I want us to make our own three-jaw power chuck for small CNC lathes. Job shops will clamp forged and sawn blanks in it all day, mostly on the outside, sometimes in a bore. Blanks in a batch vary by up to 4 mm in diameter, and it has to centre them without resetting. Some customers feed bar up to 40 mm through the middle. Others load single blanks and want that hole closed against swarf. Plan on 2,000 a year at a works cost of about €450.

The lathe is given. Its flange has a 140 mm register for a 6 mm deep recess, and six M10 holes, tapped 25 mm deep, on a 104.8 mm circle, in three pairs 30° apart. Behind it the spindle is open to 65 mm. A hydraulic cylinder pulls or pushes with 22 kN over at most 15 mm, through a draw tube with an M55 x 2 outside thread. The tube's end varies by up to 3 mm between lathes, so the fitter must be able to set the travel from the front. Customers keep their top jaws: 1.5 mm x 60° serration, 12 mm T-nuts with an 18 x 7 mm foot bevelled 2.5 mm, M10 screws 20 mm apart. Each weighs 0.45 kg, centred 50 mm from the axis.

From that pull I want 50 kN of total grip, 20 mm ahead of the chuck's jaws, with ordinary greasing, and 25 kN left at 5,000 rpm. Without top jaws, keep it under 190 mm across, 95 mm from rear rim to jaw face, and 13 kg. It should last a million clampings in coolant and chips, and take grease from a gun while on the machine. No jaw may fly out if pressure fails or something inside breaks.

## Design

**What the lathe gives and what the work takes**

The cylinder offers 22 kN over 15 mm. The work needs 50 kN, and at least 2 mm of travel per jaw to cover 4 mm on the diameter. So the chuck trades axial stroke for radial force. The grip acts ahead of the jaws while the drive acts behind them, so each jaw also tilts in its guide. That tilt sizes the guideways.

**Design decisions**

1. **A wedge drives the jaws.** A hollow piston has three sloping T-grooves, and each jaw hooks a T-head into one. Pulled back, the wedge draws all three jaws inward together; pushed forward, it drives them out, so no return springs are needed. Bell-crank levers are the alternative. At the same ratio, with an 8 mm short arm and a 20 mm wide tip of 8 mm radius, 24 kN on the tip gives about 2,300 MPa of line pressure. The wedge has flat faces, and levers add three pins and three more pieces to the cost.

2. **12 mm of draw gives 2.75 mm per jaw, a slope of 12.9°.** At a friction of 0.075, 22/tan(12.9° + 4.3°) = 71 kN reaches the jaws. Friction from their tilt leaves an estimated 57 kN of grip.
   - Using all 15 mm for the same jaw travel makes the slope 10.4° and loads the T-heads 17% more. Their roots have no room for that (decision 5).
   - Using only 10 mm makes it 15.4°, and the grip falls to about 49 kN.

3. **The wedge starts beside the jaws' ribs.** Its front lies 16 mm behind the body's face. Placed wholly behind the guideways, at 34.3 mm, it would add 18 mm and make the chuck 101 mm long, over the limit of 95.

4. **The body is 169 mm across.** The open jaws' corners reach a radius of 84.2 mm, and the body just covers them at 84.5. At the permitted 190 mm the mass would scale to 11.5 x (190/169)² = 14.5 kg, which is too much.

5. **The bolt circle sets the inside.** The wedge runs in an 88 mm bore, which leaves 2.9 mm to the bolt holes. The rib grooves are 50.6 mm wide, which leaves 3.0 mm to the bolts' counterbores. Each T-head is 23 mm wide on a 14 mm neck, under wedge lips 9 mm thick. The neck's roots are drilled 5 mm round to spread the stress. I estimate 940 MPa there at 6,000 rpm, against about 1,000 MPa for a pulsating load on a case-hardened root.

6. **The jaws are held in at two places.** The forward stop on the wedge holds the T-heads when pressure fails. If a head breaks, a heel behind it catches in a closed pocket of the body about 2 mm beyond the open position.

7. **The cover is also the closing stop.** With no work in the chuck, the three jaws land on flats of its flange. Each flat is 1.5 mm high and meets two lands 13 mm wide, so 24 kN gives 24,000/39 = 615 MPa. The cover is therefore hardened. Its sleeve lines the bore and keeps chips out of the wedge.

8. **A captive nut sets the travel.** A ring screwed to the wedge traps the nut's flange, so the nut turns but cannot leave. With the cover off, a tubular key turns it from the front. Its 19 mm of thread ends in a 4 mm undercut, which takes up the 3 mm of variation with the whole thread engaged. A sprung ball drops into one of 16 flutes and holds the setting.

9. **The bore suits both kinds of customer.** The cover's bore is 45 mm. The nut is supplied with a solid 3 mm web, which closes the hole to swarf; a 20 mm pilot hole would leave 20% of that area open. For bar, the fitter drills the web and bores it out. Three M4 holes in the cover take a blanking plate, should the hole have to be closed again.

10. **Grease goes straight to the loaded faces.** A nipple in each jaw's outer end feeds the wedge face, the head's back and both faces of the ribs. There are no rubber seals; close fits and escaping grease do that work, which saves cost.

**Making 2,000 chucks a year**

- **Body and jaws:** 16MnCr5, drop-forged, machined, case-hardened and ground. A solid block for one jaw weighs 1.2 kg, much of it beside the narrow tongue and head; 6,000 jaws a year justify the dies. The guideways are open at the rim for the cutters. The jaws' ribs have half-round reliefs where the grinding wheel runs out.
- **Wedge:** 16MnCr5 hollow bar, turned, drilled, milled on an angle plate, case-hardened and ground. The grooves run right through, with drilled round ends.
- **Cover:** 16MnCr5 hollow bar, turned, milled and case-hardened.
- **Draw nut and retaining ring:** 42CrMo4, bought tempered and left machinable, so the nut can be bored at the customer's.
- **Badge:** laser-cut brass, glued into a pocket.
- **Bought:** six M10 x 70 and nine M5 x 16 screws of class 12.9, three M5 x 10 cover screws, M4 set screws, grease nipples and the detent ball. The detent spring is coiled from wire.

**Putting it together from the rear**

1. Fit nipples and plugs to the jaws, and grease all running faces.
2. Pass each jaw in from the rear at the centre and slide it outward into its guideway.
3. Lay the nut on the wedge, add the retaining ring and tighten its nine screws to 9 Nm. Fit the ball, spring and set screw.
4. Push the jaws 8.25 mm inward from open and enter the wedge from the rear, so that it picks up all three heads.
5. Fit the cover and its screws, then glue in the badge.
6. Balance by drilling the recess's floor. At the lathe, take the cover off to screw the nut onto the draw tube, bolt the chuck on from the front and refit the cover.

**Check against the brief**

| Target | Verdict |
|---|---|
| Flange, tube and top jaws | Met. The recess is 140 mm wide and 6 mm deep, and the M10 screws enter 19.4 of the 25 mm of thread. The nut's 60 mm tail passes the 65 mm opening. The jaws have the 1.5 mm x 60° serration, and 12 mm slots that clear the bevelled foot. |
| Cylinder stroke, 15 mm | Met: 12 mm. |
| Blanks varying by 4 mm | Met: 5.5 mm on the diameter, with top jaws bored to the batch. One tooth moves the grip by 3 mm, so teeth alone don't place it closely enough. |
| 50 kN with ordinary grease | Missed at the worst place. At a friction of 0.1 I estimate 47 to 52 kN over the stroke; 57 kN needs chuck grease. A flatter slope would win the missing 6% but load the roots about as much more: may we prescribe chuck grease, or will 47 kN do? |
| 25 kN at 5,000 rpm | To be tested. From 55 kN with chuck grease I estimate 28 kN left at 6,000 rpm, a loss of 27 kN. At 5,000 rpm the loss is 27 x (5/6)² = 19 kN, so even 47 kN with ordinary grease leaves 28. |
| 40 mm bar | Missed as supplied; met once the web is bored out to 45 mm. |
| Bore closed for single blanks | Met as supplied: the nut's web is solid. Once it is bored out for bar, closing the hole again takes a plate on the cover. Top jaws pass only 0.4 mm above the cover, so the plate must be cut to clear any that reach over it. |
| Travel set from the front | Met, with the cover off. |
| 190 mm, 95 mm, 13 kg | Met: 169 mm, 82.6 mm and about 11.5 kg. |
| A million clampings | Outside grip: to be tested, in coolant and chips. Bore grip: missed at 22 kN of push, with about half a million estimated. The manual therefore limits the push to 17 kN, which costs 23% of the grip in a bore. Even with chuck grease that leaves 57 x 17/22 = 44 kN, which misses the 50: will it do, or must the parts that limit the push be strengthened? |
| Greasing on the machine | Met, with a slim coupler or a push-on nozzle: the nipple sits in a 15 mm counterbore. |
| No jaw flies out | Held by shape when pressure fails. The heel's catch after a break is to be tested. |
| €450 | Not costed; the works cost has to be worked out before release. Forging, bar-turned rings, standard screws and the lack of seals serve it. |

Weak spots:

- The margin at the jaw and wedge roots is small, and it needs a core of at least 31 HRC, which is still to be proven in 16MnCr5. Springy work gripped at the ends of the stroke may take the jaws to 1,050 MPa, and a batch that varies by 4 mm takes 2 of the 2.75 mm, so it can't all be gripped near the middle. The chuck is therefore rated for 5,000 rpm, all the brief asks. The roots have still to be worked out anew there, with springy work at the stroke's ends; if they still pass 1,000 MPa, the pull must fall, which costs grip.
- Work must be clamped before the spindle starts. At 6,000 rpm only about 3 kN would build up. The manual therefore allows the chuck only on a lathe whose control blocks the chuck while the spindle turns, and the spindle until there is clamping pressure with the draw tube short of both ends of its travel, since jaws that have missed the work build up pressure too. Where the pressure switch or the stroke sensor for this is missing, the fitter adds it.
- Closed empty under full pull, the wedge would go about 1.1 mm further. The retaining ring has 0.3 mm of clearance, so it touches the lathe's flange. The ring must become at least 0.8 mm thinner, and its strength be worked out anew.
- T-nuts with a square foot don't fit.

The model that follows still counts on the full pull of 22 kN and on chuck grease. The chuck can't be released before the roots are shown to hold at 5,000 rpm, the ring is thinned, the works cost is worked out, the tests in the table are passed, and the grease and the grip in a bore are settled.

design.py (build123d, millimetres) builds the pieces and their assembly, and ends with product, the parts list, where each made piece names the folder of its shop programs. Its other words: bodies: what moves as one, the first standing still; joins: how the copies of a body hold; joints: a tree, each at 0 in the pose drawn; holds_by: the pair that keeps a setting, or hand, or load; stops: copies that meet at the end of a range; loops: pins that close a linkage; followers: pushed along until they touch; springs: their two ends; order: each copy with the way it comes from, and how far; show: about six seconds of the product at work; stands: false if it is held, hung or bolted down; mounted: what a wall, door or bench holds; along: threaded on before the wire is fixed; hosted: borne by the machine named in part_of; part_of: the larger machine; yearly: how many are made in a year; spec: the ratings, loads, sizes and flows of such a product.

FILE: design.py
"""Three-jaw wedge power chuck, size 160: 22 kN pull, 57 kN grip, 5000 rpm."""
from math import atan, cos, degrees, radians, sin, tan

from build123d import *


# The chuck's axis is z, the body's face is z = 0 and jaw 1 lies along +x. The jaws stand fully open.
PULL, GRIP = 22000, 57000  # newtons; the full grip needs chuck grease, with a friction of 0.075 or less
JAWS = 3
JAW_ANGLES = [360 / JAWS * k for k in range(JAWS)]
LOBE_ANGLE = 180 / JAWS
STROKE, JAW_STROKE = 12, 2.75
SLOPE = degrees(atan(JAW_STROKE / STROKE))
PLAY, GAP = 0.05, 0.3  # in ground running fits, and between faces that only pass each other
EDGE, DRILL_POINT = 0.5, 118

# Body
BODY_D, BODY_H, BODY_CHAMFER = 169, 78.6, 1.5
RECESS_D, RECESS_H = 140, 6  # flat back to DIN 6353, 140 H6
BORE_D, BORE_END = 88, 27  # guides the wedge, and its end is the forward stop
CAVITY_D, CAVITY_END, RAMP_W, RAMP_H = 80, 12, 3, 1  # the ramp leads the jaws' ribs into their grooves
NOSE_ROOM_AT, NOSE_ROOM_D = 29, 40  # room for the wedge's lips at the inner end of each guideway
THROAT_D = 49.5
SEAT_D, SEAT_H = 70, 5.5  # takes the cover's flange
RIM_GROOVE_AT, RIM_GROOVE_W, RIM_GROOVE_H = 73, 0.8, 0.5
FACE_RINGS, FACE_RING_H = (90, 110), 0.5
TICK_AT, TICK_Y, TICK_H = 57, 20.5, 0.2
TICKS = [(TICK_AT - k * JAW_STROKE / 3, length) for k, length in enumerate((4.5, 3, 3, 4.5))]
BADGE_AT, BADGE_SEAT_D, BADGE_SEAT_H = 64, 14, 1
BADGE_D, BADGE_T = 13.6, 0.61
BOLT_PCD, BOLT_PAIR = 104.8, 30  # 6 x M10 into the spindle flange, DIN 6353
BOLT_SINK_D, BOLT_SINK_H = 17.5, 22
BOLT_HOLE_D, BOLT_L = 11, 70
BOLT_ANGLES = [a + LOBE_ANGLE + s * BOLT_PAIR / 2 for a in JAW_ANGLES for s in (-1, 1)]

# Cover
THROUGH_D = 45
COVER_D, COVER_TOP, BEVEL_AT, BEVEL_ANGLE = SEAT_D - 0.2, 2.5, 25.5, 30  # top jaws pass over it
SLEEVE_END = 35.5
SLEEVE_D, SLEEVE_PLAY = 49, 0.3  # the sleeve keeps chips out of the wedge, and doesn't guide it
COVER_PCD, COVER_SCREW = 58, 5
COVER_HOLE_D, COVER_SINK_D, COVER_SINK_H, SINK_EDGE = 5.5, 9.5, 5, 0.3
CAP_THREAD, CAP_ANGLE = 4, LOBE_ANGLE - 18  # tapped holes for a plate that closes the bore
CAP_THREAD_L, CAP_DRILL_D, CAP_DRILL_L = 5, 3.3, 6.5  # blind, so that no chips get through

# Master jaw and guideway
JAW_W, JAW_TOP, JAW_OUT = 38, 4, 83
JAW_IN = (SLEEVE_D - SLEEVE_PLAY) / 2 + JAW_STROKE + GAP  # the closed jaw stays clear of the sleeve
RIB_W, RIB_FRONT, RIB_REAR = 50, 12.5, 24
RIB_ROOT_R, RIB_CHAMFER = 1.5, 1.2
REAR_ROOT_R = 0.8  # in the rib grooves' rear corners, which the ribs' broken edges clear
TONGUE_W, TONGUE_REAR = 30, 34
END_FLAT_W, END_BEVEL, END_CHAMFER = 28, 15, 1.5
RELIEF_D = 3.2
WIDE_RELIEF_D, WIDE_RELIEF_END, WIDE_UNDERCUT = 4.8, 52, 0.15  # where the rib's inner end bears on the body's lip
TOOTH_PITCH, TOOTH_ANGLE, TOOTH_H, TEETH = 1.5, 60, 1.1, 34  # top jaw serration 1.5 x 60, ground
JAW_STEP = JAW_OUT - TEETH * TOOTH_PITCH
LEDGE = SEAT_H + GAP
COVER_FLAT = JAW_STEP - JAW_STROKE  # it overlaps the ledge of the open jaw, and the closed jaw's step stops against it
BEVEL_H = (COVER_FLAT - BEVEL_AT) / tan(radians(BEVEL_ANGLE))
SLOT_W, SLOT_FLOOR = 12, 13  # 12 H7, for M10 T-nuts with a bevelled foot: 18 x 7 as DIN 508, bevels 2.5
TEE_W, TEE_FRONT, TEE_REAR, TEE_END = 18.5, 5.5, 10.5, 38.3
INDEX_D, INDEX_H = 1.6, 0.3  # the notch that is read against the ticks
NIPPLE_AT, NIPPLE_SINK_D, NIPPLE_SINK_H = 22, 15, 11
NIPPLE_THREAD, NIPPLE_THREAD_L = 6, 8  # M6 x 1 for a DIN 71412 nipple

# Wedge
WEDGE_FRONT, WEDGE_REAR = 16, 46.5
WEDGE_H, NOSE_H = WEDGE_REAR - WEDGE_FRONT, BORE_END - WEDGE_FRONT
NOSE_FLAT, NOSE_R = 36.5, 0.8  # three flats on the nose end in the shoulders that stop the wedge
SPIGOT_D, SPIGOT_H, SPIGOT_EDGE = 65.15, 2, 0.3  # centres the retaining ring
RING_PCD, RING_PITCH, RING_SCREW, RING_THREAD_L, RING_DRILL_D, RING_DRILL_L = 76, 24, 5, 9.5, 4.2, 12
RING_ANGLES = [a + LOBE_ANGLE + s * RING_PITCH for a in JAW_ANGLES for s in (-1, 0, 1)]

# T-head and T-groove, measured square to the slope
FLOOR_AT = 26  # the groove's floor at the wedge's front
HEAD_W, HEAD_T, NECK_W, LIP_T = 23, 5.5, 14, 9
SHOULDER = HEAD_T + LIP_T + GAP
UNDERCUT = 0.1  # the loaded roots are drilled round, and so much deeper than the ground faces
GROOVE_END_D = HEAD_T + 2 * UNDERCUT
ROOT_D, ROOT_L = 5, 36.5
RUNOUT_D, RUNOUT_DEPTH, RUNOUT_UNDERCUT = 6.35, 17.5, 0.4  # each root ends in a ball, which takes away the drill's corner
CORNER_R = 0.8  # where the head's sides and the ribs' inner ends meet the jaw
HEAD_END, HEEL_X, HEEL_R = 52, 52, 5  # the head stays inside the bore, so a jaw can't be thrown out
HEEL_ROOM_AT = HEEL_X + 3  # its round end clears the root of the open jaw's heel
LEAD, LEAD_FACE_L, LEAD_BACK_L = 1, 3, 1.2  # lead-ins on the head's tail
MOUTH_AT, MOUTH_W, MOUTH_H = FLOOR_AT + HEAD_T - 1.2, 4, 3.5  # lead-in on the lips, which keeps the load off their free ends

# The jaw's faces, with the clearance taken off
JAW_SIDE, RIB_TOP, RIB_BOTTOM = (JAW_W - PLAY) / 2, -RIB_FRONT - PLAY / 2, -RIB_REAR + PLAY / 2
HEAD_IN, HEAD_OUT, HEAD_START = PLAY / 2, HEAD_T - PLAY / 2, WEDGE_FRONT - GAP
ROOT_AT = HEAD_OUT - UNDERCUT + ROOT_D / 2
RUNOUT_AT = HEAD_OUT - RUNOUT_UNDERCUT + RUNOUT_D / 2
RUNOUT_Y = NECK_W / 2 + RUNOUT_AT - ROOT_AT
LIP_POCKET_END, LIP_POCKET_R, LIP_FLOOR_R = 14, 2, 0.4  # the pockets beside the neck
FRONT_RELIEFS = [(RELIEF_D, JAW_OUT, JAW_SIDE, RIB_TOP - UNDERCUT + RELIEF_D / 2),  # diameter, and x, y, z of the outer end
                 (WIDE_RELIEF_D, WIDE_RELIEF_END, JAW_SIDE, RIB_TOP - WIDE_UNDERCUT + WIDE_RELIEF_D / 2)]
REAR_RELIEFS = [(RELIEF_D, JAW_OUT, TONGUE_W / 2, RIB_BOTTOM + UNDERCUT - RELIEF_D / 2)]

# Grease passages: each ends on a ground bearing face, and stays covered over the whole stroke
DUCT_D, DUCT_END = 5, 50
HEAD_FEED_D, HEAD_FEED_AT, HEAD_FEED_L = 3.5, 15.5, 28  # from the duct to the wedge face; places are measured along the slope
WING_PORT_D, WING_PORT_AT, WING_PORT_Y = 1.5, 22, 9.2  # from the wedge face to the head's back
RIB_FEED_D, RIB_FEED_X, RIB_FEED_AT = 3.3, 58, 20  # right across the jaw, and plugged at both ends
PLUG_THREAD, PLUG_THREAD_L = 4, 5.4
RIB_PORT_D, RIB_PORT_FRONT, RIB_PORT_REAR = 2, 21.4, 17.4  # slants through the cross hole, to both faces of a rib
GROOVE_D, GROOVE_FROM, GROOVE_TO, HEAD_GROOVE_Y = 1.6, 48, 74, 1
REAR_GROOVE_D, REAR_GROOVE_H, REAR_GROOVE_FROM, REAR_GROOVE_Y = 6.35, 0.5, 52, 18.5

# Draw nut
COLLAR_D, COLLAR_H, KEY_W, KEY_H = 54, 7, 10, 4
WEB_AT, WEB_T = 6.5, 3  # the solid web as supplied, behind the collar's face; the fitter drills and bores it out where bar is to pass
FLANGE_D, FLANGE_H, TAIL_D, NUT_H = 65, 5, 60, 29
TUBE_THREAD, TUBE_PITCH, TUBE_THREAD_L = 55, 2, 19  # M55 x 2 for the draw tube
UNDERCUT_D, UNDERCUT_W = 55.5, 4
FLUTES, FLUTE_D, FLUTE_H = 16, 6.35, 0.5  # for the detent's ball, and too flat for it to lock in

# Retaining ring and detent
RING_D, RING_H = BORE_D - 2 * GAP, BODY_H - RECESS_H - STROKE - WEDGE_REAR - GAP  # it stays clear of the spindle flange
POCKET_D, POCKET_H = SPIGOT_D + PLAY, SPIGOT_H + FLANGE_H + 0.2
NOTCH_W, NOTCH_H = HEAD_W + 2 * GAP, HEAD_END + GAP - WEDGE_REAR  # for the tails of the open jaws' heads
RING_HOLE_D, RING_SINK_D, RING_SINK_H = 5.5, 9, 5.3
DETENT_ANGLE, DETENT_AT = LOBE_ANGLE + RING_PITCH / 2, SPIGOT_H + FLANGE_H / 2
BALL_D, DETENT_THREAD, DETENT_THREAD_L, DETENT_HOLE_D, SET_SCREW_L = 3, 4, 5.4, 3.3, 4
BALL_AT = FLANGE_D / 2 - FLUTE_H + BALL_D / 2
SET_SCREW_AT = RING_D / 2 - GAP
SPRING_D, SPRING_WIRE, SPRING_COILS, SPRING_FREE = 3, 0.5, 4, 5.6
SPRING_L = SET_SCREW_AT - SET_SCREW_L - BALL_AT - BALL_D / 2

UP = (Align.CENTER, Align.CENTER, Align.MIN)
DOWN = (Align.CENTER, Align.CENTER, Align.MAX)
RIGHT = (Align.MIN, Align.CENTER)
WEDGE_FACE = Location((FLOOR_AT, 0, -WEDGE_FRONT), (0, -90 - SLOPE, 0)) * Pos(0, 0, -HEAD_IN)  # z points out of it, and -x rearward


def polar(d, angle):
    return d / 2 * cos(radians(angle)), d / 2 * sin(radians(angle))


def on_slope(offset, depth):
    """The point (x, z) at a depth behind the face, on a plane that lies `offset` outside the grooves' floor."""
    return FLOOR_AT + offset / cos(radians(SLOPE)) + (depth - WEDGE_FRONT) * tan(radians(SLOPE)), -depth


def turned(*outline, mode=Mode.ADD):
    """Revolves an outline of (diameter, z) about the axis."""
    with BuildSketch(Plane.XZ) as section:
        Polygon(*[(d / 2, z) for d, z in outline], align=None)
    revolve(section.sketch, Axis.Z, mode=mode)


def drilled(d, depth):
    """A blind hole down -z, with the drill's point."""
    with BuildPart(mode=Mode.PRIVATE) as hole:
        with BuildSketch(Plane.XZ):
            Polygon((0, 0), (d / 2, 0), (d / 2, -depth), (0, -depth - d / 2 / tan(radians(DRILL_POINT / 2))), align=None)
        revolve(axis=Axis.Z)
    return hole.part


def vee(x, start, end, depth):
    """A 90 degree groove along y, with round ends."""
    with BuildPart(mode=Mode.PRIVATE) as groove:
        with BuildSketch(Plane.XZ.offset(-start)):
            Polygon((x - depth, 0), (x, -depth), (x + depth, 0), align=None)
        extrude(amount=end - start, dir=(0, 1, 0))
        with Locations((x, start), (x, end)):
            Cone(0, depth, depth, align=DOWN)
    return groove.part


def rod(start, end, d):
    """A round-ended rod between two points: a grease groove or hole."""
    line = Vector(end) - Vector(start)
    with BuildPart(mode=Mode.PRIVATE) as part:
        with BuildSketch(Plane.XZ) as section:
            SlotCenterToCenter(line.length, d, rotation=90)
            split(bisect_by=Plane.YZ)
        revolve(section.sketch, Axis.Z)
    return Plane(Vector(start) + line / 2, z_dir=line).location * part.part


def make_body():
    floor = RECESS_H - BODY_H
    with BuildPart() as guideway:
        with BuildSketch(Plane.YZ) as section:
            for w, front, rear in ((JAW_W, 0, RIB_REAR), (RIB_W + 2 * GAP, RIB_FRONT, RIB_REAR),
                                   (TONGUE_W + 2 * GAP, 0, TONGUE_REAR + GAP)):
                with Locations((0, -front)):
                    Rectangle(w, rear - front, align=(Align.CENTER, Align.MAX))
            fillet([section.vertices().sort_by_distance((s * RIB_W, 0))[0] for s in (1, -1)], RIB_ROOT_R)
            fillet([section.vertices().sort_by_distance((s * RIB_W, -RIB_REAR))[0] for s in (1, -1)], REAR_ROOT_R)
        extrude(amount=BODY_D / 2)
        with BuildSketch(Plane.XY.offset(REAR_ROOT_R - RIB_REAR)), Locations((NOSE_ROOM_AT, 0)):
            SlotOverall(RIB_W + 2 * GAP, NOSE_ROOM_D, rotation=90)
        extrude(amount=RIB_REAR - REAR_ROOT_R - BORE_END - GAP)
        with BuildSketch(Plane.XY.offset(-TONGUE_REAR)), Locations((HEEL_ROOM_AT / 2, 0)):
            SlotCenterToCenter(HEEL_ROOM_AT, NECK_W + 2 * GAP)
        extrude(amount=TONGUE_REAR - HEAD_END - GAP)
    ticks = [vee(x, TICK_Y, TICK_Y + length, TICK_H) for x, length in TICKS]  # the jaw's travel, from open to closed
    with BuildPart() as body:
        Cylinder(BODY_D / 2, BODY_H, align=DOWN)
        chamfer(body.edges().sort_by(Axis.Z)[-1], BODY_CHAMFER)
        chamfer(body.edges().sort_by(Axis.Z)[0], EDGE)
        turned((0, 0), (SEAT_D, 0), (SEAT_D, -SEAT_H), (THROAT_D, -SEAT_H), (THROAT_D, -CAVITY_END),
               (CAVITY_D - 2 * RAMP_W, -CAVITY_END), (CAVITY_D, -CAVITY_END - RAMP_H), (CAVITY_D, -BORE_END),
               (BORE_D, -BORE_END), (BORE_D, floor + EDGE), (BORE_D + 2 * EDGE, floor), (RECESS_D, floor),
               (RECESS_D, EDGE - BODY_H), (RECESS_D + 2 * EDGE, -BODY_H), (0, -BODY_H), mode=Mode.SUBTRACT)
        with BuildSketch(Plane.XZ):
            with Locations((BODY_D / 2, -RIM_GROOVE_AT)):
                Rectangle(2 * RIM_GROOVE_H, RIM_GROOVE_W)
            with Locations(*[(d / 2, 0) for d in FACE_RINGS]):
                RegularPolygon(FACE_RING_H, 4)
        revolve(axis=Axis.Z, mode=Mode.SUBTRACT)
        with PolarLocations(0, JAWS):
            add([guideway.part, *ticks], mode=Mode.SUBTRACT)
        with Locations(*[polar(BOLT_PCD, a) for a in BOLT_ANGLES]):
            CounterBoreHole(BOLT_HOLE_D / 2, BOLT_SINK_D / 2, BOLT_SINK_H)
            Cone(BOLT_SINK_D / 2, BOLT_SINK_D / 2 + EDGE, EDGE, align=DOWN, mode=Mode.SUBTRACT)
        with PolarLocations(COVER_PCD / 2, JAWS, LOBE_ANGLE):
            Hole(COVER_SCREW / 2, CAVITY_END)
        with Locations((-BADGE_AT, 0)):
            Hole(BADGE_SEAT_D / 2, BADGE_SEAT_H)
    return body.part

def make_master_jaw():
    flank = TOOTH_H * tan(radians(TOOTH_ANGLE / 2))
    face_start = WEDGE_FRONT + (JAW_IN - on_slope(HEAD_IN, WEDGE_FRONT)[0]) / tan(radians(SLOPE))
    with BuildPart() as jaw:
        with BuildSketch(Plane.YZ.offset(JAW_IN)) as section:
            for w, top, bottom in ((2 * JAW_SIDE, JAW_TOP, RIB_BOTTOM), (RIB_W, RIB_TOP, RIB_BOTTOM), (TONGUE_W, 0, -HEAD_END)):
                with Locations((0, top)):
                    Rectangle(w, top - bottom, align=(Align.CENTER, Align.MAX))
            chamfer([section.vertices().sort_by_distance((s * RIB_W, RIB_TOP))[0] for s in (1, -1)], RIB_CHAMFER)
            chamfer([section.vertices().sort_by_distance((s * RIB_W, RIB_BOTTOM))[0] for s in (1, -1)], EDGE)
        extrude(amount=JAW_OUT - JAW_IN)

        # Side outline: the step under the cover, the wedge face with its lead-in, the heel and the serration
        with BuildSketch(Plane.XZ) as side:
            Polygon((JAW_OUT, JAW_TOP), (JAW_STEP, JAW_TOP), (JAW_STEP, -LEDGE), (JAW_IN, -LEDGE), (JAW_IN, -face_start),
                    on_slope(HEAD_IN, HEAD_END - LEAD_FACE_L), on_slope(HEAD_IN + LEAD, HEAD_END),
                    (HEEL_X, -HEAD_END), (HEEL_X, -TONGUE_REAR), (JAW_OUT, -TONGUE_REAR), align=None)
            fillet(side.vertices().sort_by_distance((HEEL_X, -TONGUE_REAR))[0], HEEL_R)
            with Locations(*[(JAW_STEP + k * TOOTH_PITCH, JAW_TOP) for k in range(TEETH)]):
                Polygon((-flank, 0), (0, -TOOTH_H), (flank, 0), align=None, mode=Mode.SUBTRACT)
        extrude(amount=RIB_W, both=True, mode=Mode.INTERSECT)

        # One side: cut back to the rib's root, the head and the neck; the head's round root and its run-out; the end's bevel and chamfer
        with BuildPart(mode=Mode.PRIVATE) as side_cut:
            for y, depth in ((JAW_SIDE, 0), (HEAD_W / 2, HEAD_START)):
                with BuildSketch(Plane.XZ.offset(-y)):
                    Polygon((0, -depth), (0, -BODY_H), on_slope(SHOULDER, BODY_H), on_slope(SHOULDER, depth), align=None)
                extrude(amount=RIB_W / 2, dir=(0, 1, 0))
                fillet(side_cut.edges().group_by(Axis.Y)[0], CORNER_R)
            with BuildSketch(Plane.XZ.offset(-NECK_W / 2)) as pocket:
                Polygon(on_slope(HEAD_OUT, LIP_POCKET_END), on_slope(HEAD_OUT, HEAD_END - LEAD_BACK_L),
                        on_slope(HEAD_OUT - LEAD, HEAD_END), (JAW_OUT, -HEAD_END), (JAW_OUT, -TONGUE_REAR),
                        on_slope(SHOULDER, TONGUE_REAR), on_slope(SHOULDER, LIP_POCKET_END), align=None)
                fillet(pocket.vertices().group_by(Axis.Y)[-1], LIP_POCKET_R)
            extrude(amount=RIB_W / 2, dir=(0, 1, 0))
            fillet(side_cut.edges().group_by(Axis.Y)[0].sort_by(Axis.Z)[-5:], LIP_FLOOR_R)
            x, z = on_slope(ROOT_AT, HEAD_END + 1)
            with Locations(Location((x, NECK_W / 2, z), (0, 180 - SLOPE, 0))):
                add(drilled(ROOT_D, ROOT_L))
            x, z = on_slope(RUNOUT_AT, RUNOUT_DEPTH)
            add(rod((x, RUNOUT_Y, z), (x, RIB_W / 2, z), RUNOUT_D))
            for angle in (0, END_BEVEL):
                with BuildSketch(Location((JAW_OUT, END_FLAT_W / 2, 0), (0, 0, angle)) * Plane.XZ.location):
                    Polygon((-END_CHAMFER, JAW_TOP), (0, JAW_TOP - END_CHAMFER), (0, -HEAD_END), (RIB_W, -HEAD_END),
                            (RIB_W, JAW_TOP), align=None)
                extrude(amount=END_FLAT_W / 2, both=True)

        # One side's reliefs and grease passages
        reliefs = [rod((JAW_IN, y, z), (x, y, z), d) for d, x, y, z in FRONT_RELIEFS + REAR_RELIEFS]
        groove_z = RIB_BOTTOM + REAR_GROOVE_H - REAR_GROOVE_D / 2
        wing_port = WEDGE_FACE * Pos(-WING_PORT_AT, WING_PORT_Y)
        passages = [rod((RIB_FEED_X, RIB_PORT_FRONT, RIB_TOP), (RIB_FEED_X, RIB_PORT_REAR, RIB_BOTTOM), RIB_PORT_D),
                    rod((GROOVE_FROM, RIB_PORT_FRONT, RIB_TOP), (GROOVE_TO, RIB_PORT_FRONT, RIB_TOP), GROOVE_D),
                    rod((REAR_GROOVE_FROM, REAR_GROOVE_Y, groove_z), (GROOVE_TO, REAR_GROOVE_Y, groove_z), REAR_GROOVE_D),
                    rod((WEDGE_FACE * Pos(-HEAD_FEED_AT, HEAD_GROOVE_Y)).position, wing_port.position, GROOVE_D),
                    wing_port * drilled(WING_PORT_D, HEAD_T)]
        for cut in (side_cut.part, *reliefs, *passages):
            add([cut, cut.mirror(Plane.XZ)], mode=Mode.SUBTRACT)
        with Locations(*[Location((RIB_FEED_X, s * RIB_W / 2, -RIB_FEED_AT), (-s * 90, 0, 0)) for s in (1, -1)]):
            Cylinder(RIB_FEED_D / 2, RIB_W / 2, align=DOWN, mode=Mode.SUBTRACT)
            Cylinder(PLUG_THREAD / 2, PLUG_THREAD_L, align=DOWN, mode=Mode.SUBTRACT)
        add(WEDGE_FACE * Pos(-HEAD_FEED_AT, 0) * drilled(HEAD_FEED_D, HEAD_FEED_L), mode=Mode.SUBTRACT)

        # T-slot, closed by its cutter's radius
        with BuildSketch(Plane.YZ.offset(TEE_END)) as tee:
            Polygon((0, -TEE_FRONT), (0, -SLOT_FLOOR), (SLOT_W / 2, -SLOT_FLOOR), (TEE_W / 2, -TEE_REAR),
                    (TEE_W / 2, -TEE_FRONT), align=None)
        revolve(axis=Axis((TEE_END, 0, 0), (0, 0, 1)), mode=Mode.SUBTRACT)
        extrude(tee.sketch + tee.sketch.mirror(Plane.XZ), JAW_OUT, dir=(1, 0, 0), mode=Mode.SUBTRACT)
        with Locations((0, 0, JAW_TOP)):
            Box(2 * JAW_OUT, SLOT_W, JAW_TOP + TEE_FRONT, align=DOWN, mode=Mode.SUBTRACT)
        with Locations((TICK_AT, JAW_SIDE + INDEX_D / 2 - INDEX_H, JAW_TOP)):
            Cylinder(INDEX_D / 2, JAW_TOP, align=DOWN, mode=Mode.SUBTRACT)

        with Locations(Location((JAW_OUT, 0, -NIPPLE_AT), (0, 90, 0))):
            Cylinder(NIPPLE_SINK_D / 2, NIPPLE_SINK_H, align=DOWN, mode=Mode.SUBTRACT)
            Cone(NIPPLE_SINK_D / 2, NIPPLE_SINK_D / 2 + EDGE, EDGE, align=DOWN, mode=Mode.SUBTRACT)
            Cylinder(NIPPLE_THREAD / 2, NIPPLE_SINK_H + NIPPLE_THREAD_L, align=DOWN, mode=Mode.SUBTRACT)
            add(drilled(DUCT_D, JAW_OUT - DUCT_END), mode=Mode.SUBTRACT)
    return jaw.part


def make_wedge():
    with BuildPart() as groove:
        with BuildSketch(Plane(Location((FLOOR_AT, 0, 0), (0, -SLOPE, 0)))):
            Rectangle(HEAD_T, HEAD_W, align=RIGHT)
            with Locations((HEAD_T / 2, HEAD_W / 2), (HEAD_T / 2, -HEAD_W / 2)):
                Circle(GROOVE_END_D / 2)
            Rectangle(HEAD_T + LIP_T, NECK_W + 2 * GAP, align=RIGHT)
            with Locations((HEAD_T + LIP_T, 0)):
                Rectangle(LIP_T, BORE_D, align=RIGHT)
        extrude(amount=2 * WEDGE_H, both=True)
    with BuildPart() as flat:
        with BuildSketch(Plane.XZ):
            RectangleRounded(NOSE_FLAT, 2 * NOSE_H, NOSE_R, align=RIGHT)
        extrude(amount=BORE_D / 2, both=True)
    with BuildPart() as wedge:
        d, room, end = BORE_D - PLAY, COLLAR_D + 2 * GAP, -WEDGE_H - SPIGOT_H
        turned((SLEEVE_D + 2 * EDGE, 0), (d - 4 * EDGE, 0), (d - 2 * EDGE, -EDGE), (d - 2 * EDGE, -NOSE_H),
               (d, -NOSE_H - EDGE), (d, EDGE - WEDGE_H), (d - 2 * EDGE, -WEDGE_H), (SPIGOT_D, -WEDGE_H),
               (SPIGOT_D, end + SPIGOT_EDGE), (SPIGOT_D - 2 * SPIGOT_EDGE, end), (room, end), (room, end + COLLAR_H + EDGE),
               (SLEEVE_D, end + COLLAR_H + EDGE), (SLEEVE_D, -EDGE))
        with PolarLocations(0, JAWS):
            add(groove.part, mode=Mode.SUBTRACT)
        with BuildSketch(), PolarLocations(MOUTH_AT, JAWS):
            SlotCenterToCenter(HEAD_W, MOUTH_W, rotation=90)
        extrude(amount=-MOUTH_H, mode=Mode.SUBTRACT)
        with PolarLocations(NOSE_FLAT, JAWS, LOBE_ANGLE):
            add(flat.part, mode=Mode.SUBTRACT)
        with Locations(*[Location((*polar(RING_PCD, a), -WEDGE_H), (180, 0, 0)) for a in RING_ANGLES]):
            Cylinder(RING_SCREW / 2, RING_THREAD_L, align=DOWN, mode=Mode.SUBTRACT)
            add(drilled(RING_DRILL_D, RING_DRILL_L), mode=Mode.SUBTRACT)
    return wedge.part


def make_draw_nut():
    web, thread_end = COLLAR_H - WEB_AT, TUBE_THREAD_L - NUT_H
    core = TUBE_THREAD - TUBE_PITCH
    with BuildPart() as nut:
        turned((THROUGH_D, COLLAR_H), (COLLAR_D - 2 * EDGE, COLLAR_H), (COLLAR_D, COLLAR_H - EDGE), (COLLAR_D, 0),
               (FLANGE_D - 2 * EDGE, 0), (FLANGE_D, -EDGE), (FLANGE_D, EDGE - FLANGE_H), (FLANGE_D - 2 * EDGE, -FLANGE_H),
               (TAIL_D, -FLANGE_H), (TAIL_D, EDGE - NUT_H), (TAIL_D - 2 * EDGE, -NUT_H),
               (TUBE_THREAD + EDGE, -NUT_H), (TUBE_THREAD, EDGE / 2 - NUT_H), (TUBE_THREAD, thread_end),
               (UNDERCUT_D, thread_end), (UNDERCUT_D, thread_end + UNDERCUT_W), (core, thread_end + UNDERCUT_W),
               (core, web - WEB_T), (0, web - WEB_T), (0, web), (THROUGH_D, web))
        with Locations((0, 0, COLLAR_H)):
            Box(FLANGE_D, KEY_W, KEY_H, align=DOWN, mode=Mode.SUBTRACT)
        with PolarLocations((FLANGE_D + FLUTE_D) / 2 - FLUTE_H, FLUTES, 180 / FLUTES):
            Hole(FLUTE_D / 2)
    return nut.part


def make_retaining_ring():
    bore = TAIL_D + 2 * GAP
    with BuildPart() as ring:
        turned((POCKET_D + 2 * EDGE, 0), (RING_D - 2 * EDGE, 0), (RING_D, -EDGE), (RING_D, EDGE - RING_H), (RING_D - 2 * EDGE, -RING_H),
               (bore + 2 * EDGE, -RING_H), (bore, EDGE - RING_H), (bore, -POCKET_H - EDGE), (bore + 2 * EDGE, -POCKET_H),
               (POCKET_D, -POCKET_H), (POCKET_D, -EDGE))
        with PolarLocations(RING_D / 2, JAWS):
            Box(RING_D / 2, NOTCH_W, NOTCH_H, align=DOWN, mode=Mode.SUBTRACT)
        with Locations(*[Location((*polar(RING_PCD, a), -RING_H), (180, 0, 0)) for a in RING_ANGLES]):
            CounterBoreHole(RING_HOLE_D / 2, RING_SINK_D / 2, RING_SINK_H)
        with Locations(Rot(0, 0, DETENT_ANGLE) * Location((RING_D / 2, 0, -DETENT_AT), (0, 90, 0))):
            Cylinder(DETENT_HOLE_D / 2, RING_D / 2, align=DOWN, mode=Mode.SUBTRACT)
            Cylinder(DETENT_THREAD / 2, DETENT_THREAD_L, align=DOWN, mode=Mode.SUBTRACT)
    return ring.part


def make_cover():
    sleeve = SLEEVE_D - SLEEVE_PLAY
    with BuildPart() as cover:
        turned((THROUGH_D + 2 * EDGE, COVER_TOP), (COVER_D - EDGE, COVER_TOP), (COVER_D, COVER_TOP - EDGE / 2),
               (COVER_D, EDGE - SEAT_H), (COVER_D - 2 * EDGE, -SEAT_H), (sleeve, -SEAT_H), (sleeve, EDGE - SLEEVE_END),
               (sleeve - 2 * EDGE, -SLEEVE_END), (THROUGH_D, -SLEEVE_END), (THROUGH_D, COVER_TOP - EDGE))
        with BuildPart(mode=Mode.PRIVATE) as flat:
            with BuildSketch(Plane.XZ):
                Polygon((BEVEL_AT, COVER_TOP), (COVER_FLAT, COVER_TOP - BEVEL_H), (COVER_FLAT, -SEAT_H),
                        (COVER_D, -SEAT_H), (COVER_D, COVER_TOP), align=None)
            extrude(amount=COVER_D / 2, both=True)
        with PolarLocations(0, JAWS):
            add(flat.part, mode=Mode.SUBTRACT)
        with Locations((0, 0, COVER_TOP)):
            with PolarLocations(COVER_PCD / 2, JAWS, LOBE_ANGLE):
                CounterBoreHole(COVER_HOLE_D / 2, COVER_SINK_D / 2, COVER_SINK_H, COVER_TOP + SEAT_H)
                Cone(COVER_SINK_D / 2, COVER_SINK_D / 2 + SINK_EDGE, SINK_EDGE, align=DOWN, mode=Mode.SUBTRACT)
            with PolarLocations(COVER_PCD / 2, JAWS, CAP_ANGLE):
                CounterSinkHole(CAP_THREAD / 2, (CAP_THREAD + EDGE) / 2, CAP_THREAD_L, 90)
                add(drilled(CAP_DRILL_D, CAP_DRILL_L), mode=Mode.SUBTRACT)
    return cover.part


def make_badge():
    with BuildPart() as badge:
        Cylinder(BADGE_D / 2, BADGE_T, align=UP)
    return badge.part


def make_detent_spring():
    with BuildPart() as spring:
        Cylinder(SPRING_D / 2, SPRING_L, align=UP)
        Hole(SPRING_D / 2 - SPRING_WIRE)
    return spring.part


def make_ball():
    with BuildPart() as ball:
        Sphere(BALL_D / 2)
    return ball.part


def make_cap_screw(d, length, head_d, key):
    """ISO 4762."""
    with BuildPart() as screw:
        Cylinder(head_d / 2, d, align=UP)
        chamfer(screw.edges().sort_by(Axis.Z)[-1], d / 10)
        Cylinder(d / 2, length, align=DOWN)
        chamfer(screw.edges().sort_by(Axis.Z)[0], 0.6)
        with BuildSketch(Plane.XY.offset(d)):
            RegularPolygon(key / 2, 6, major_radius=False)
        extrude(amount=-0.55 * d, mode=Mode.SUBTRACT)
    return screw.part


def make_set_screw():
    """ISO 4026 M4 x 4: the detent's screw and the grease plugs."""
    with BuildPart() as screw:
        Cylinder(DETENT_THREAD / 2, SET_SCREW_L, align=DOWN)
        chamfer(screw.edges().sort_by(Axis.Z)[0], 0.45)
        with BuildSketch():
            RegularPolygon(1, 6, major_radius=False)
        extrude(amount=-1.5, mode=Mode.SUBTRACT)
    return screw.part


def make_grease_nipple():
    """DIN 71412 A, M6 x 1, 7 across flats."""
    with BuildPart() as nipple:
        turned((0, -5.5), (NIPPLE_THREAD, -5.5), (NIPPLE_THREAD, 3), (4.4, 4.5), (4.4, 5.5), (0, 5.5))
        with BuildSketch():
            RegularPolygon(3.5, 6, major_radius=False)
        extrude(amount=3)
        with Locations((0, 0, 7.5)):
            Sphere(3.25, arc_size2=65)
        Hole(1)
        with Locations((0, 0, 9.4)):
            Sphere(1.2)  # check ball
    return nipple.part


CHUCK = Location((0, 0, BODY_D / 2), (90, 0, -90))
JAW_AT = [CHUCK * Rot(0, 0, a) for a in JAW_ANGLES]
REAR = CHUCK * Pos(0, 0, -WEDGE_REAR)
DETENT = REAR * Rot(0, 0, DETENT_ANGLE) * Location((0, 0, -DETENT_AT), (0, 90, 0))
PLUG_AT = [at * Location((RIB_FEED_X, s * (RIB_W / 2 - GAP), -RIB_FEED_AT), (-s * 90, 0, 0)) for at in JAW_AT for s in (1, -1)]

if __name__ == "__main__":
    jaw, nipple, set_screw = make_master_jaw(), make_grease_nipple(), make_set_screw()
    bolt = make_cap_screw(10, BOLT_L, 16, 8)
    cover_screw, ring_screw = make_cap_screw(COVER_SCREW, 10, 8.5, 4), make_cap_screw(RING_SCREW, 16, 8.5, 4)
    assembly = Compound(children=[
        CHUCK * make_body(),  # Body-1
        *[at * jaw for at in JAW_AT],  # Master jaw
        *[at * Location((JAW_OUT - NIPPLE_SINK_H, 0, -NIPPLE_AT), (0, 90, 0)) * nipple for at in JAW_AT],  # Grease nipple
        *[at * set_screw for at in PLUG_AT],  # Grease plug
        CHUCK * Pos(0, 0, -WEDGE_FRONT) * make_wedge(),  # Wedge-1
        REAR * Location((0, 0, -SPIGOT_H), (0, 0, DETENT_ANGLE + 180 / FLUTES)) * make_draw_nut(),  # Draw nut-1
        REAR * make_retaining_ring(),  # Retaining ring-1
        *[REAR * Location((*polar(RING_PCD, a), RING_SINK_H - RING_H), (180, 0, 0)) * ring_screw for a in RING_ANGLES],  # Ring screw
        DETENT * Pos(0, 0, BALL_AT) * make_ball(),  # Detent ball-1
        DETENT * Pos(0, 0, BALL_AT + BALL_D / 2) * make_detent_spring(),  # Detent spring-1
        DETENT * Pos(0, 0, SET_SCREW_AT) * set_screw,  # Detent screw-1
        CHUCK * make_cover(),  # Cover-1
        *[CHUCK * Pos(*polar(COVER_PCD, a + LOBE_ANGLE), COVER_TOP - COVER_SINK_H) * cover_screw for a in JAW_ANGLES],  # Cover screw
        *[CHUCK * Pos(*polar(BOLT_PCD, a), -BOLT_SINK_H) * bolt for a in BOLT_ANGLES],  # Mounting bolt
        CHUCK * Pos(-BADGE_AT, 0, -BADGE_SEAT_H) * make_badge(),  # Badge-1
    ])


def point(place, x=0, y=0, z=0):
    return list((place * Pos(x, y, z)).position)


def way(place, x=0, y=0, z=0):
    return list(Vector(point(place, x, y, z)) - place.position)


def copies(name, count):
    return [f"{name}-{k + 1}" for k in range(count)]


FORWARD, REARWARD, DETENT_OUT = [0, -1, 0], [0, 1, 0], way(DETENT, z=1)
JAW_ENTRY = 48.5  # a jaw goes in from the rear at the centre, and then so far outward
NUMBERED_JAWS = list(enumerate(JAW_AT, 1))
PLUGS = {k: [f"Grease plug-{2 * k - 1}", f"Grease plug-{2 * k}"] for k, at in NUMBERED_JAWS}
GRIP_AT = JAW_TOP + 20  # where a top jaw meets the work
HARD_STEEL = "case-hardening steel 16MnCr5"
TOUGH_STEEL = "alloy steel 42CrMo4"

product = {
    "name": "Three-jaw wedge power chuck, size 160",
    "yearly": 2000,
    "part_of": "CNC lathe",

    "stands": False,
    "mounted": ["Body-1", *copies("Mounting bolt", 6)],

    "pieces": {
        "Body": {"folder": "body", "material": HARD_STEEL, "finish": "ground steel"},
        "Master jaw": {"folder": "master_jaw", "material": HARD_STEEL, "finish": "ground steel"},
        "Wedge": {"folder": "wedge", "material": HARD_STEEL, "finish": "ground steel"},
        "Cover": {"folder": "cover", "material": HARD_STEEL, "finish": "steel"},
        "Draw nut": {"folder": "draw_nut", "material": TOUGH_STEEL, "finish": "steel"},
        "Retaining ring": {"folder": "retaining_ring", "material": TOUGH_STEEL, "finish": "steel"},
        "Badge": {"folder": "badge", "material": "brass C260", "finish": "brass"},
        "Detent spring": {"folder": "detent_spring", "material": "spring steel", "finish": "steel"},
        "Detent ball": {"bought": "BALL 3"},
        "Detent screw": {"bought": "ISO4026 M4x4", "finish": "blackened steel"},
        "Grease plug": {"bought": "ISO4026 M4x4", "finish": "blackened steel"},
        "Ring screw": {"bought": "ISO4762 M5x16", "finish": "blackened steel"},  # class 12.9, tightened to 9 Nm
        "Cover screw": {"bought": "ISO4762 M5x10", "finish": "blackened steel"},
        "Mounting bolt": {"bought": "ISO4762 M10x70", "finish": "blackened steel", "hosted": True},  # class 12.9
        "Grease nipple": {"bought": "grease nipple DIN 71412 A M6x1", "finish": "zinc steel", "material": "steel", "grams": 3,
                          "threads": [{"male": True, "d": NIPPLE_THREAD, "pitch": 1, "from": [0, 0, 0], "to": [0, 0, -5.5]}]},
    },
    "bodies": {
        "body": ["Body-1"],
        "wedge": ["Wedge-1", "Retaining ring-1", *copies("Ring screw", len(RING_ANGLES)), "Detent screw-1", "Detent spring-1"],
        "nut": ["Draw nut-1"],
        "ball": ["Detent ball-1"],
        **{f"jaw {k}": [f"Master jaw-{k}", f"Grease nipple-{k}", *PLUGS[k]] for k, at in NUMBERED_JAWS},
    },
    "joins": [["Badge-1", "Body-1", "glue"],
              ["Detent screw-1", "Retaining ring-1", "glue"],  # this and the plugs: thread-locking compound
              *[[plug, f"Master jaw-{k}", "glue"] for k in PLUGS for plug in PLUGS[k]]],
    "joints": [
        {"name": "draw", "type": "slide", "on": "body", "moves": "wedge", "at": point(REAR), "axis": REARWARD,
         "range": [0, STROKE], "holds_by": "load"},  # the lathe's hydraulic cylinder moves and holds it
        *[{"name": f"close {k}", "type": "slide", "on": "body", "moves": f"jaw {k}", "at": point(at, JAW_STEP, 0, -WEDGE_FRONT),
           "axis": way(at, -1), "range": [0, JAW_STROKE]} for k, at in NUMBERED_JAWS],
        {"name": "adjust", "type": "hinge", "on": "wedge", "moves": "nut", "at": point(REAR), "axis": REARWARD,
         "holds_by": ["Detent ball-1", "Draw nut-1"]},  # turned with a key, cover off, it screws along the lathe's draw tube
        {"name": "click", "type": "slide", "on": "wedge", "moves": "ball", "at": point(DETENT, z=BALL_AT), "axis": DETENT_OUT,
         "range": [0, FLUTE_H]},
    ],
    "loops": [{"type": "slot", "between": ["wedge", f"jaw {k}"], "at": point(at, on_slope(HEAD_T, TONGUE_REAR)[0], 0, -TONGUE_REAR),
               "axis": way(at, y=1), "along": way(at * Rot(0, -SLOPE, 0), z=1)} for k, at in NUMBERED_JAWS],
    "followers": [{"joint": "click", "between": ["Detent ball-1", "Draw nut-1"], "toward": -1}],
    "springs": [{"copy": "Detent spring-1", "from": ["ball", point(DETENT, z=BALL_AT + BALL_D / 2)],
                 "to": ["wedge", point(DETENT, z=SET_SCREW_AT - SET_SCREW_L)]}],
    "stops": [{"joint": "draw", "at": 0, "between": ["Wedge-1", "Body-1"]},
              {"joint": "draw", "at": STROKE, "between": ["Master jaw-1", "Cover-1"]}],  # all three steps land on the flange's flats
    "order": [
        {"put": ["Body-1"]},
        *[step for k, at in NUMBERED_JAWS for step in (
            {"group": f"jaw {k}", "steps": [{"put": [f"Master jaw-{k}"]},
                                            {"put": [f"Grease nipple-{k}"], "from": way(at, 1), "travel": 20},
                                            *[{"put": [plug], "from": way(at, y=s), "travel": 10} for plug, s in zip(PLUGS[k], (1, -1))]]},
            {"put": [f"@jaw {k}"], "path": [way(at, -JAW_ENTRY), way(at, z=-90)]})],
        {"group": "drive", "steps": [
            {"put": ["Wedge-1"]},
            {"put": ["Draw nut-1"], "from": REARWARD, "travel": 10},
            {"put": ["Retaining ring-1"], "from": REARWARD, "travel": 35},
            {"put": copies("Ring screw", len(RING_ANGLES)), "from": REARWARD, "travel": 30},
            *[{"put": [f"Detent {name}-1"], "from": DETENT_OUT, "travel": 15} for name in ("ball", "spring", "screw")]]},
        {"put": ["@drive"], "from": REARWARD, "travel": 65},  # the jaws are first pushed in, and ride outward as it enters
        {"put": ["Cover-1"], "from": FORWARD, "travel": 45},
        {"put": copies("Cover screw", 3), "from": FORWARD, "travel": 20},
        {"put": ["Badge-1"], "from": FORWARD, "travel": 10},
        {"put": copies("Mounting bolt", 6), "from": FORWARD, "travel": 100},
    ],
    "show": [{"move": {"draw": STROKE}, "seconds": 1.5}, {"move": {"draw": 0}, "seconds": 1.5}] * 2,
    "spec": {
        "size": [BODY_D, JAW_TOP + BOLT_SINK_H + BOLT_L, BODY_D], "grams": 11500,
        "mates": [["Body-1", "PCD 104.8"], ["Draw nut-1", "M55x2"]],
        # The grip is the sum over three jaws, a third at each
        "work": [{"drive": "draw", "by": "fluid", "out": "close 1", "travel": JAW_STROKE, "newtons": GRIP, "rated": PULL}],
        "loads": [{"joint": "draw", "newtons": PULL},
                  *[{"on": f"Master jaw-{k}", "newtons": GRIP / JAWS, "way": way(at, 1), "at": point(at, TICK_AT, 0, GRIP_AT)}
                    for k, at in NUMBERED_JAWS]],
    },
}
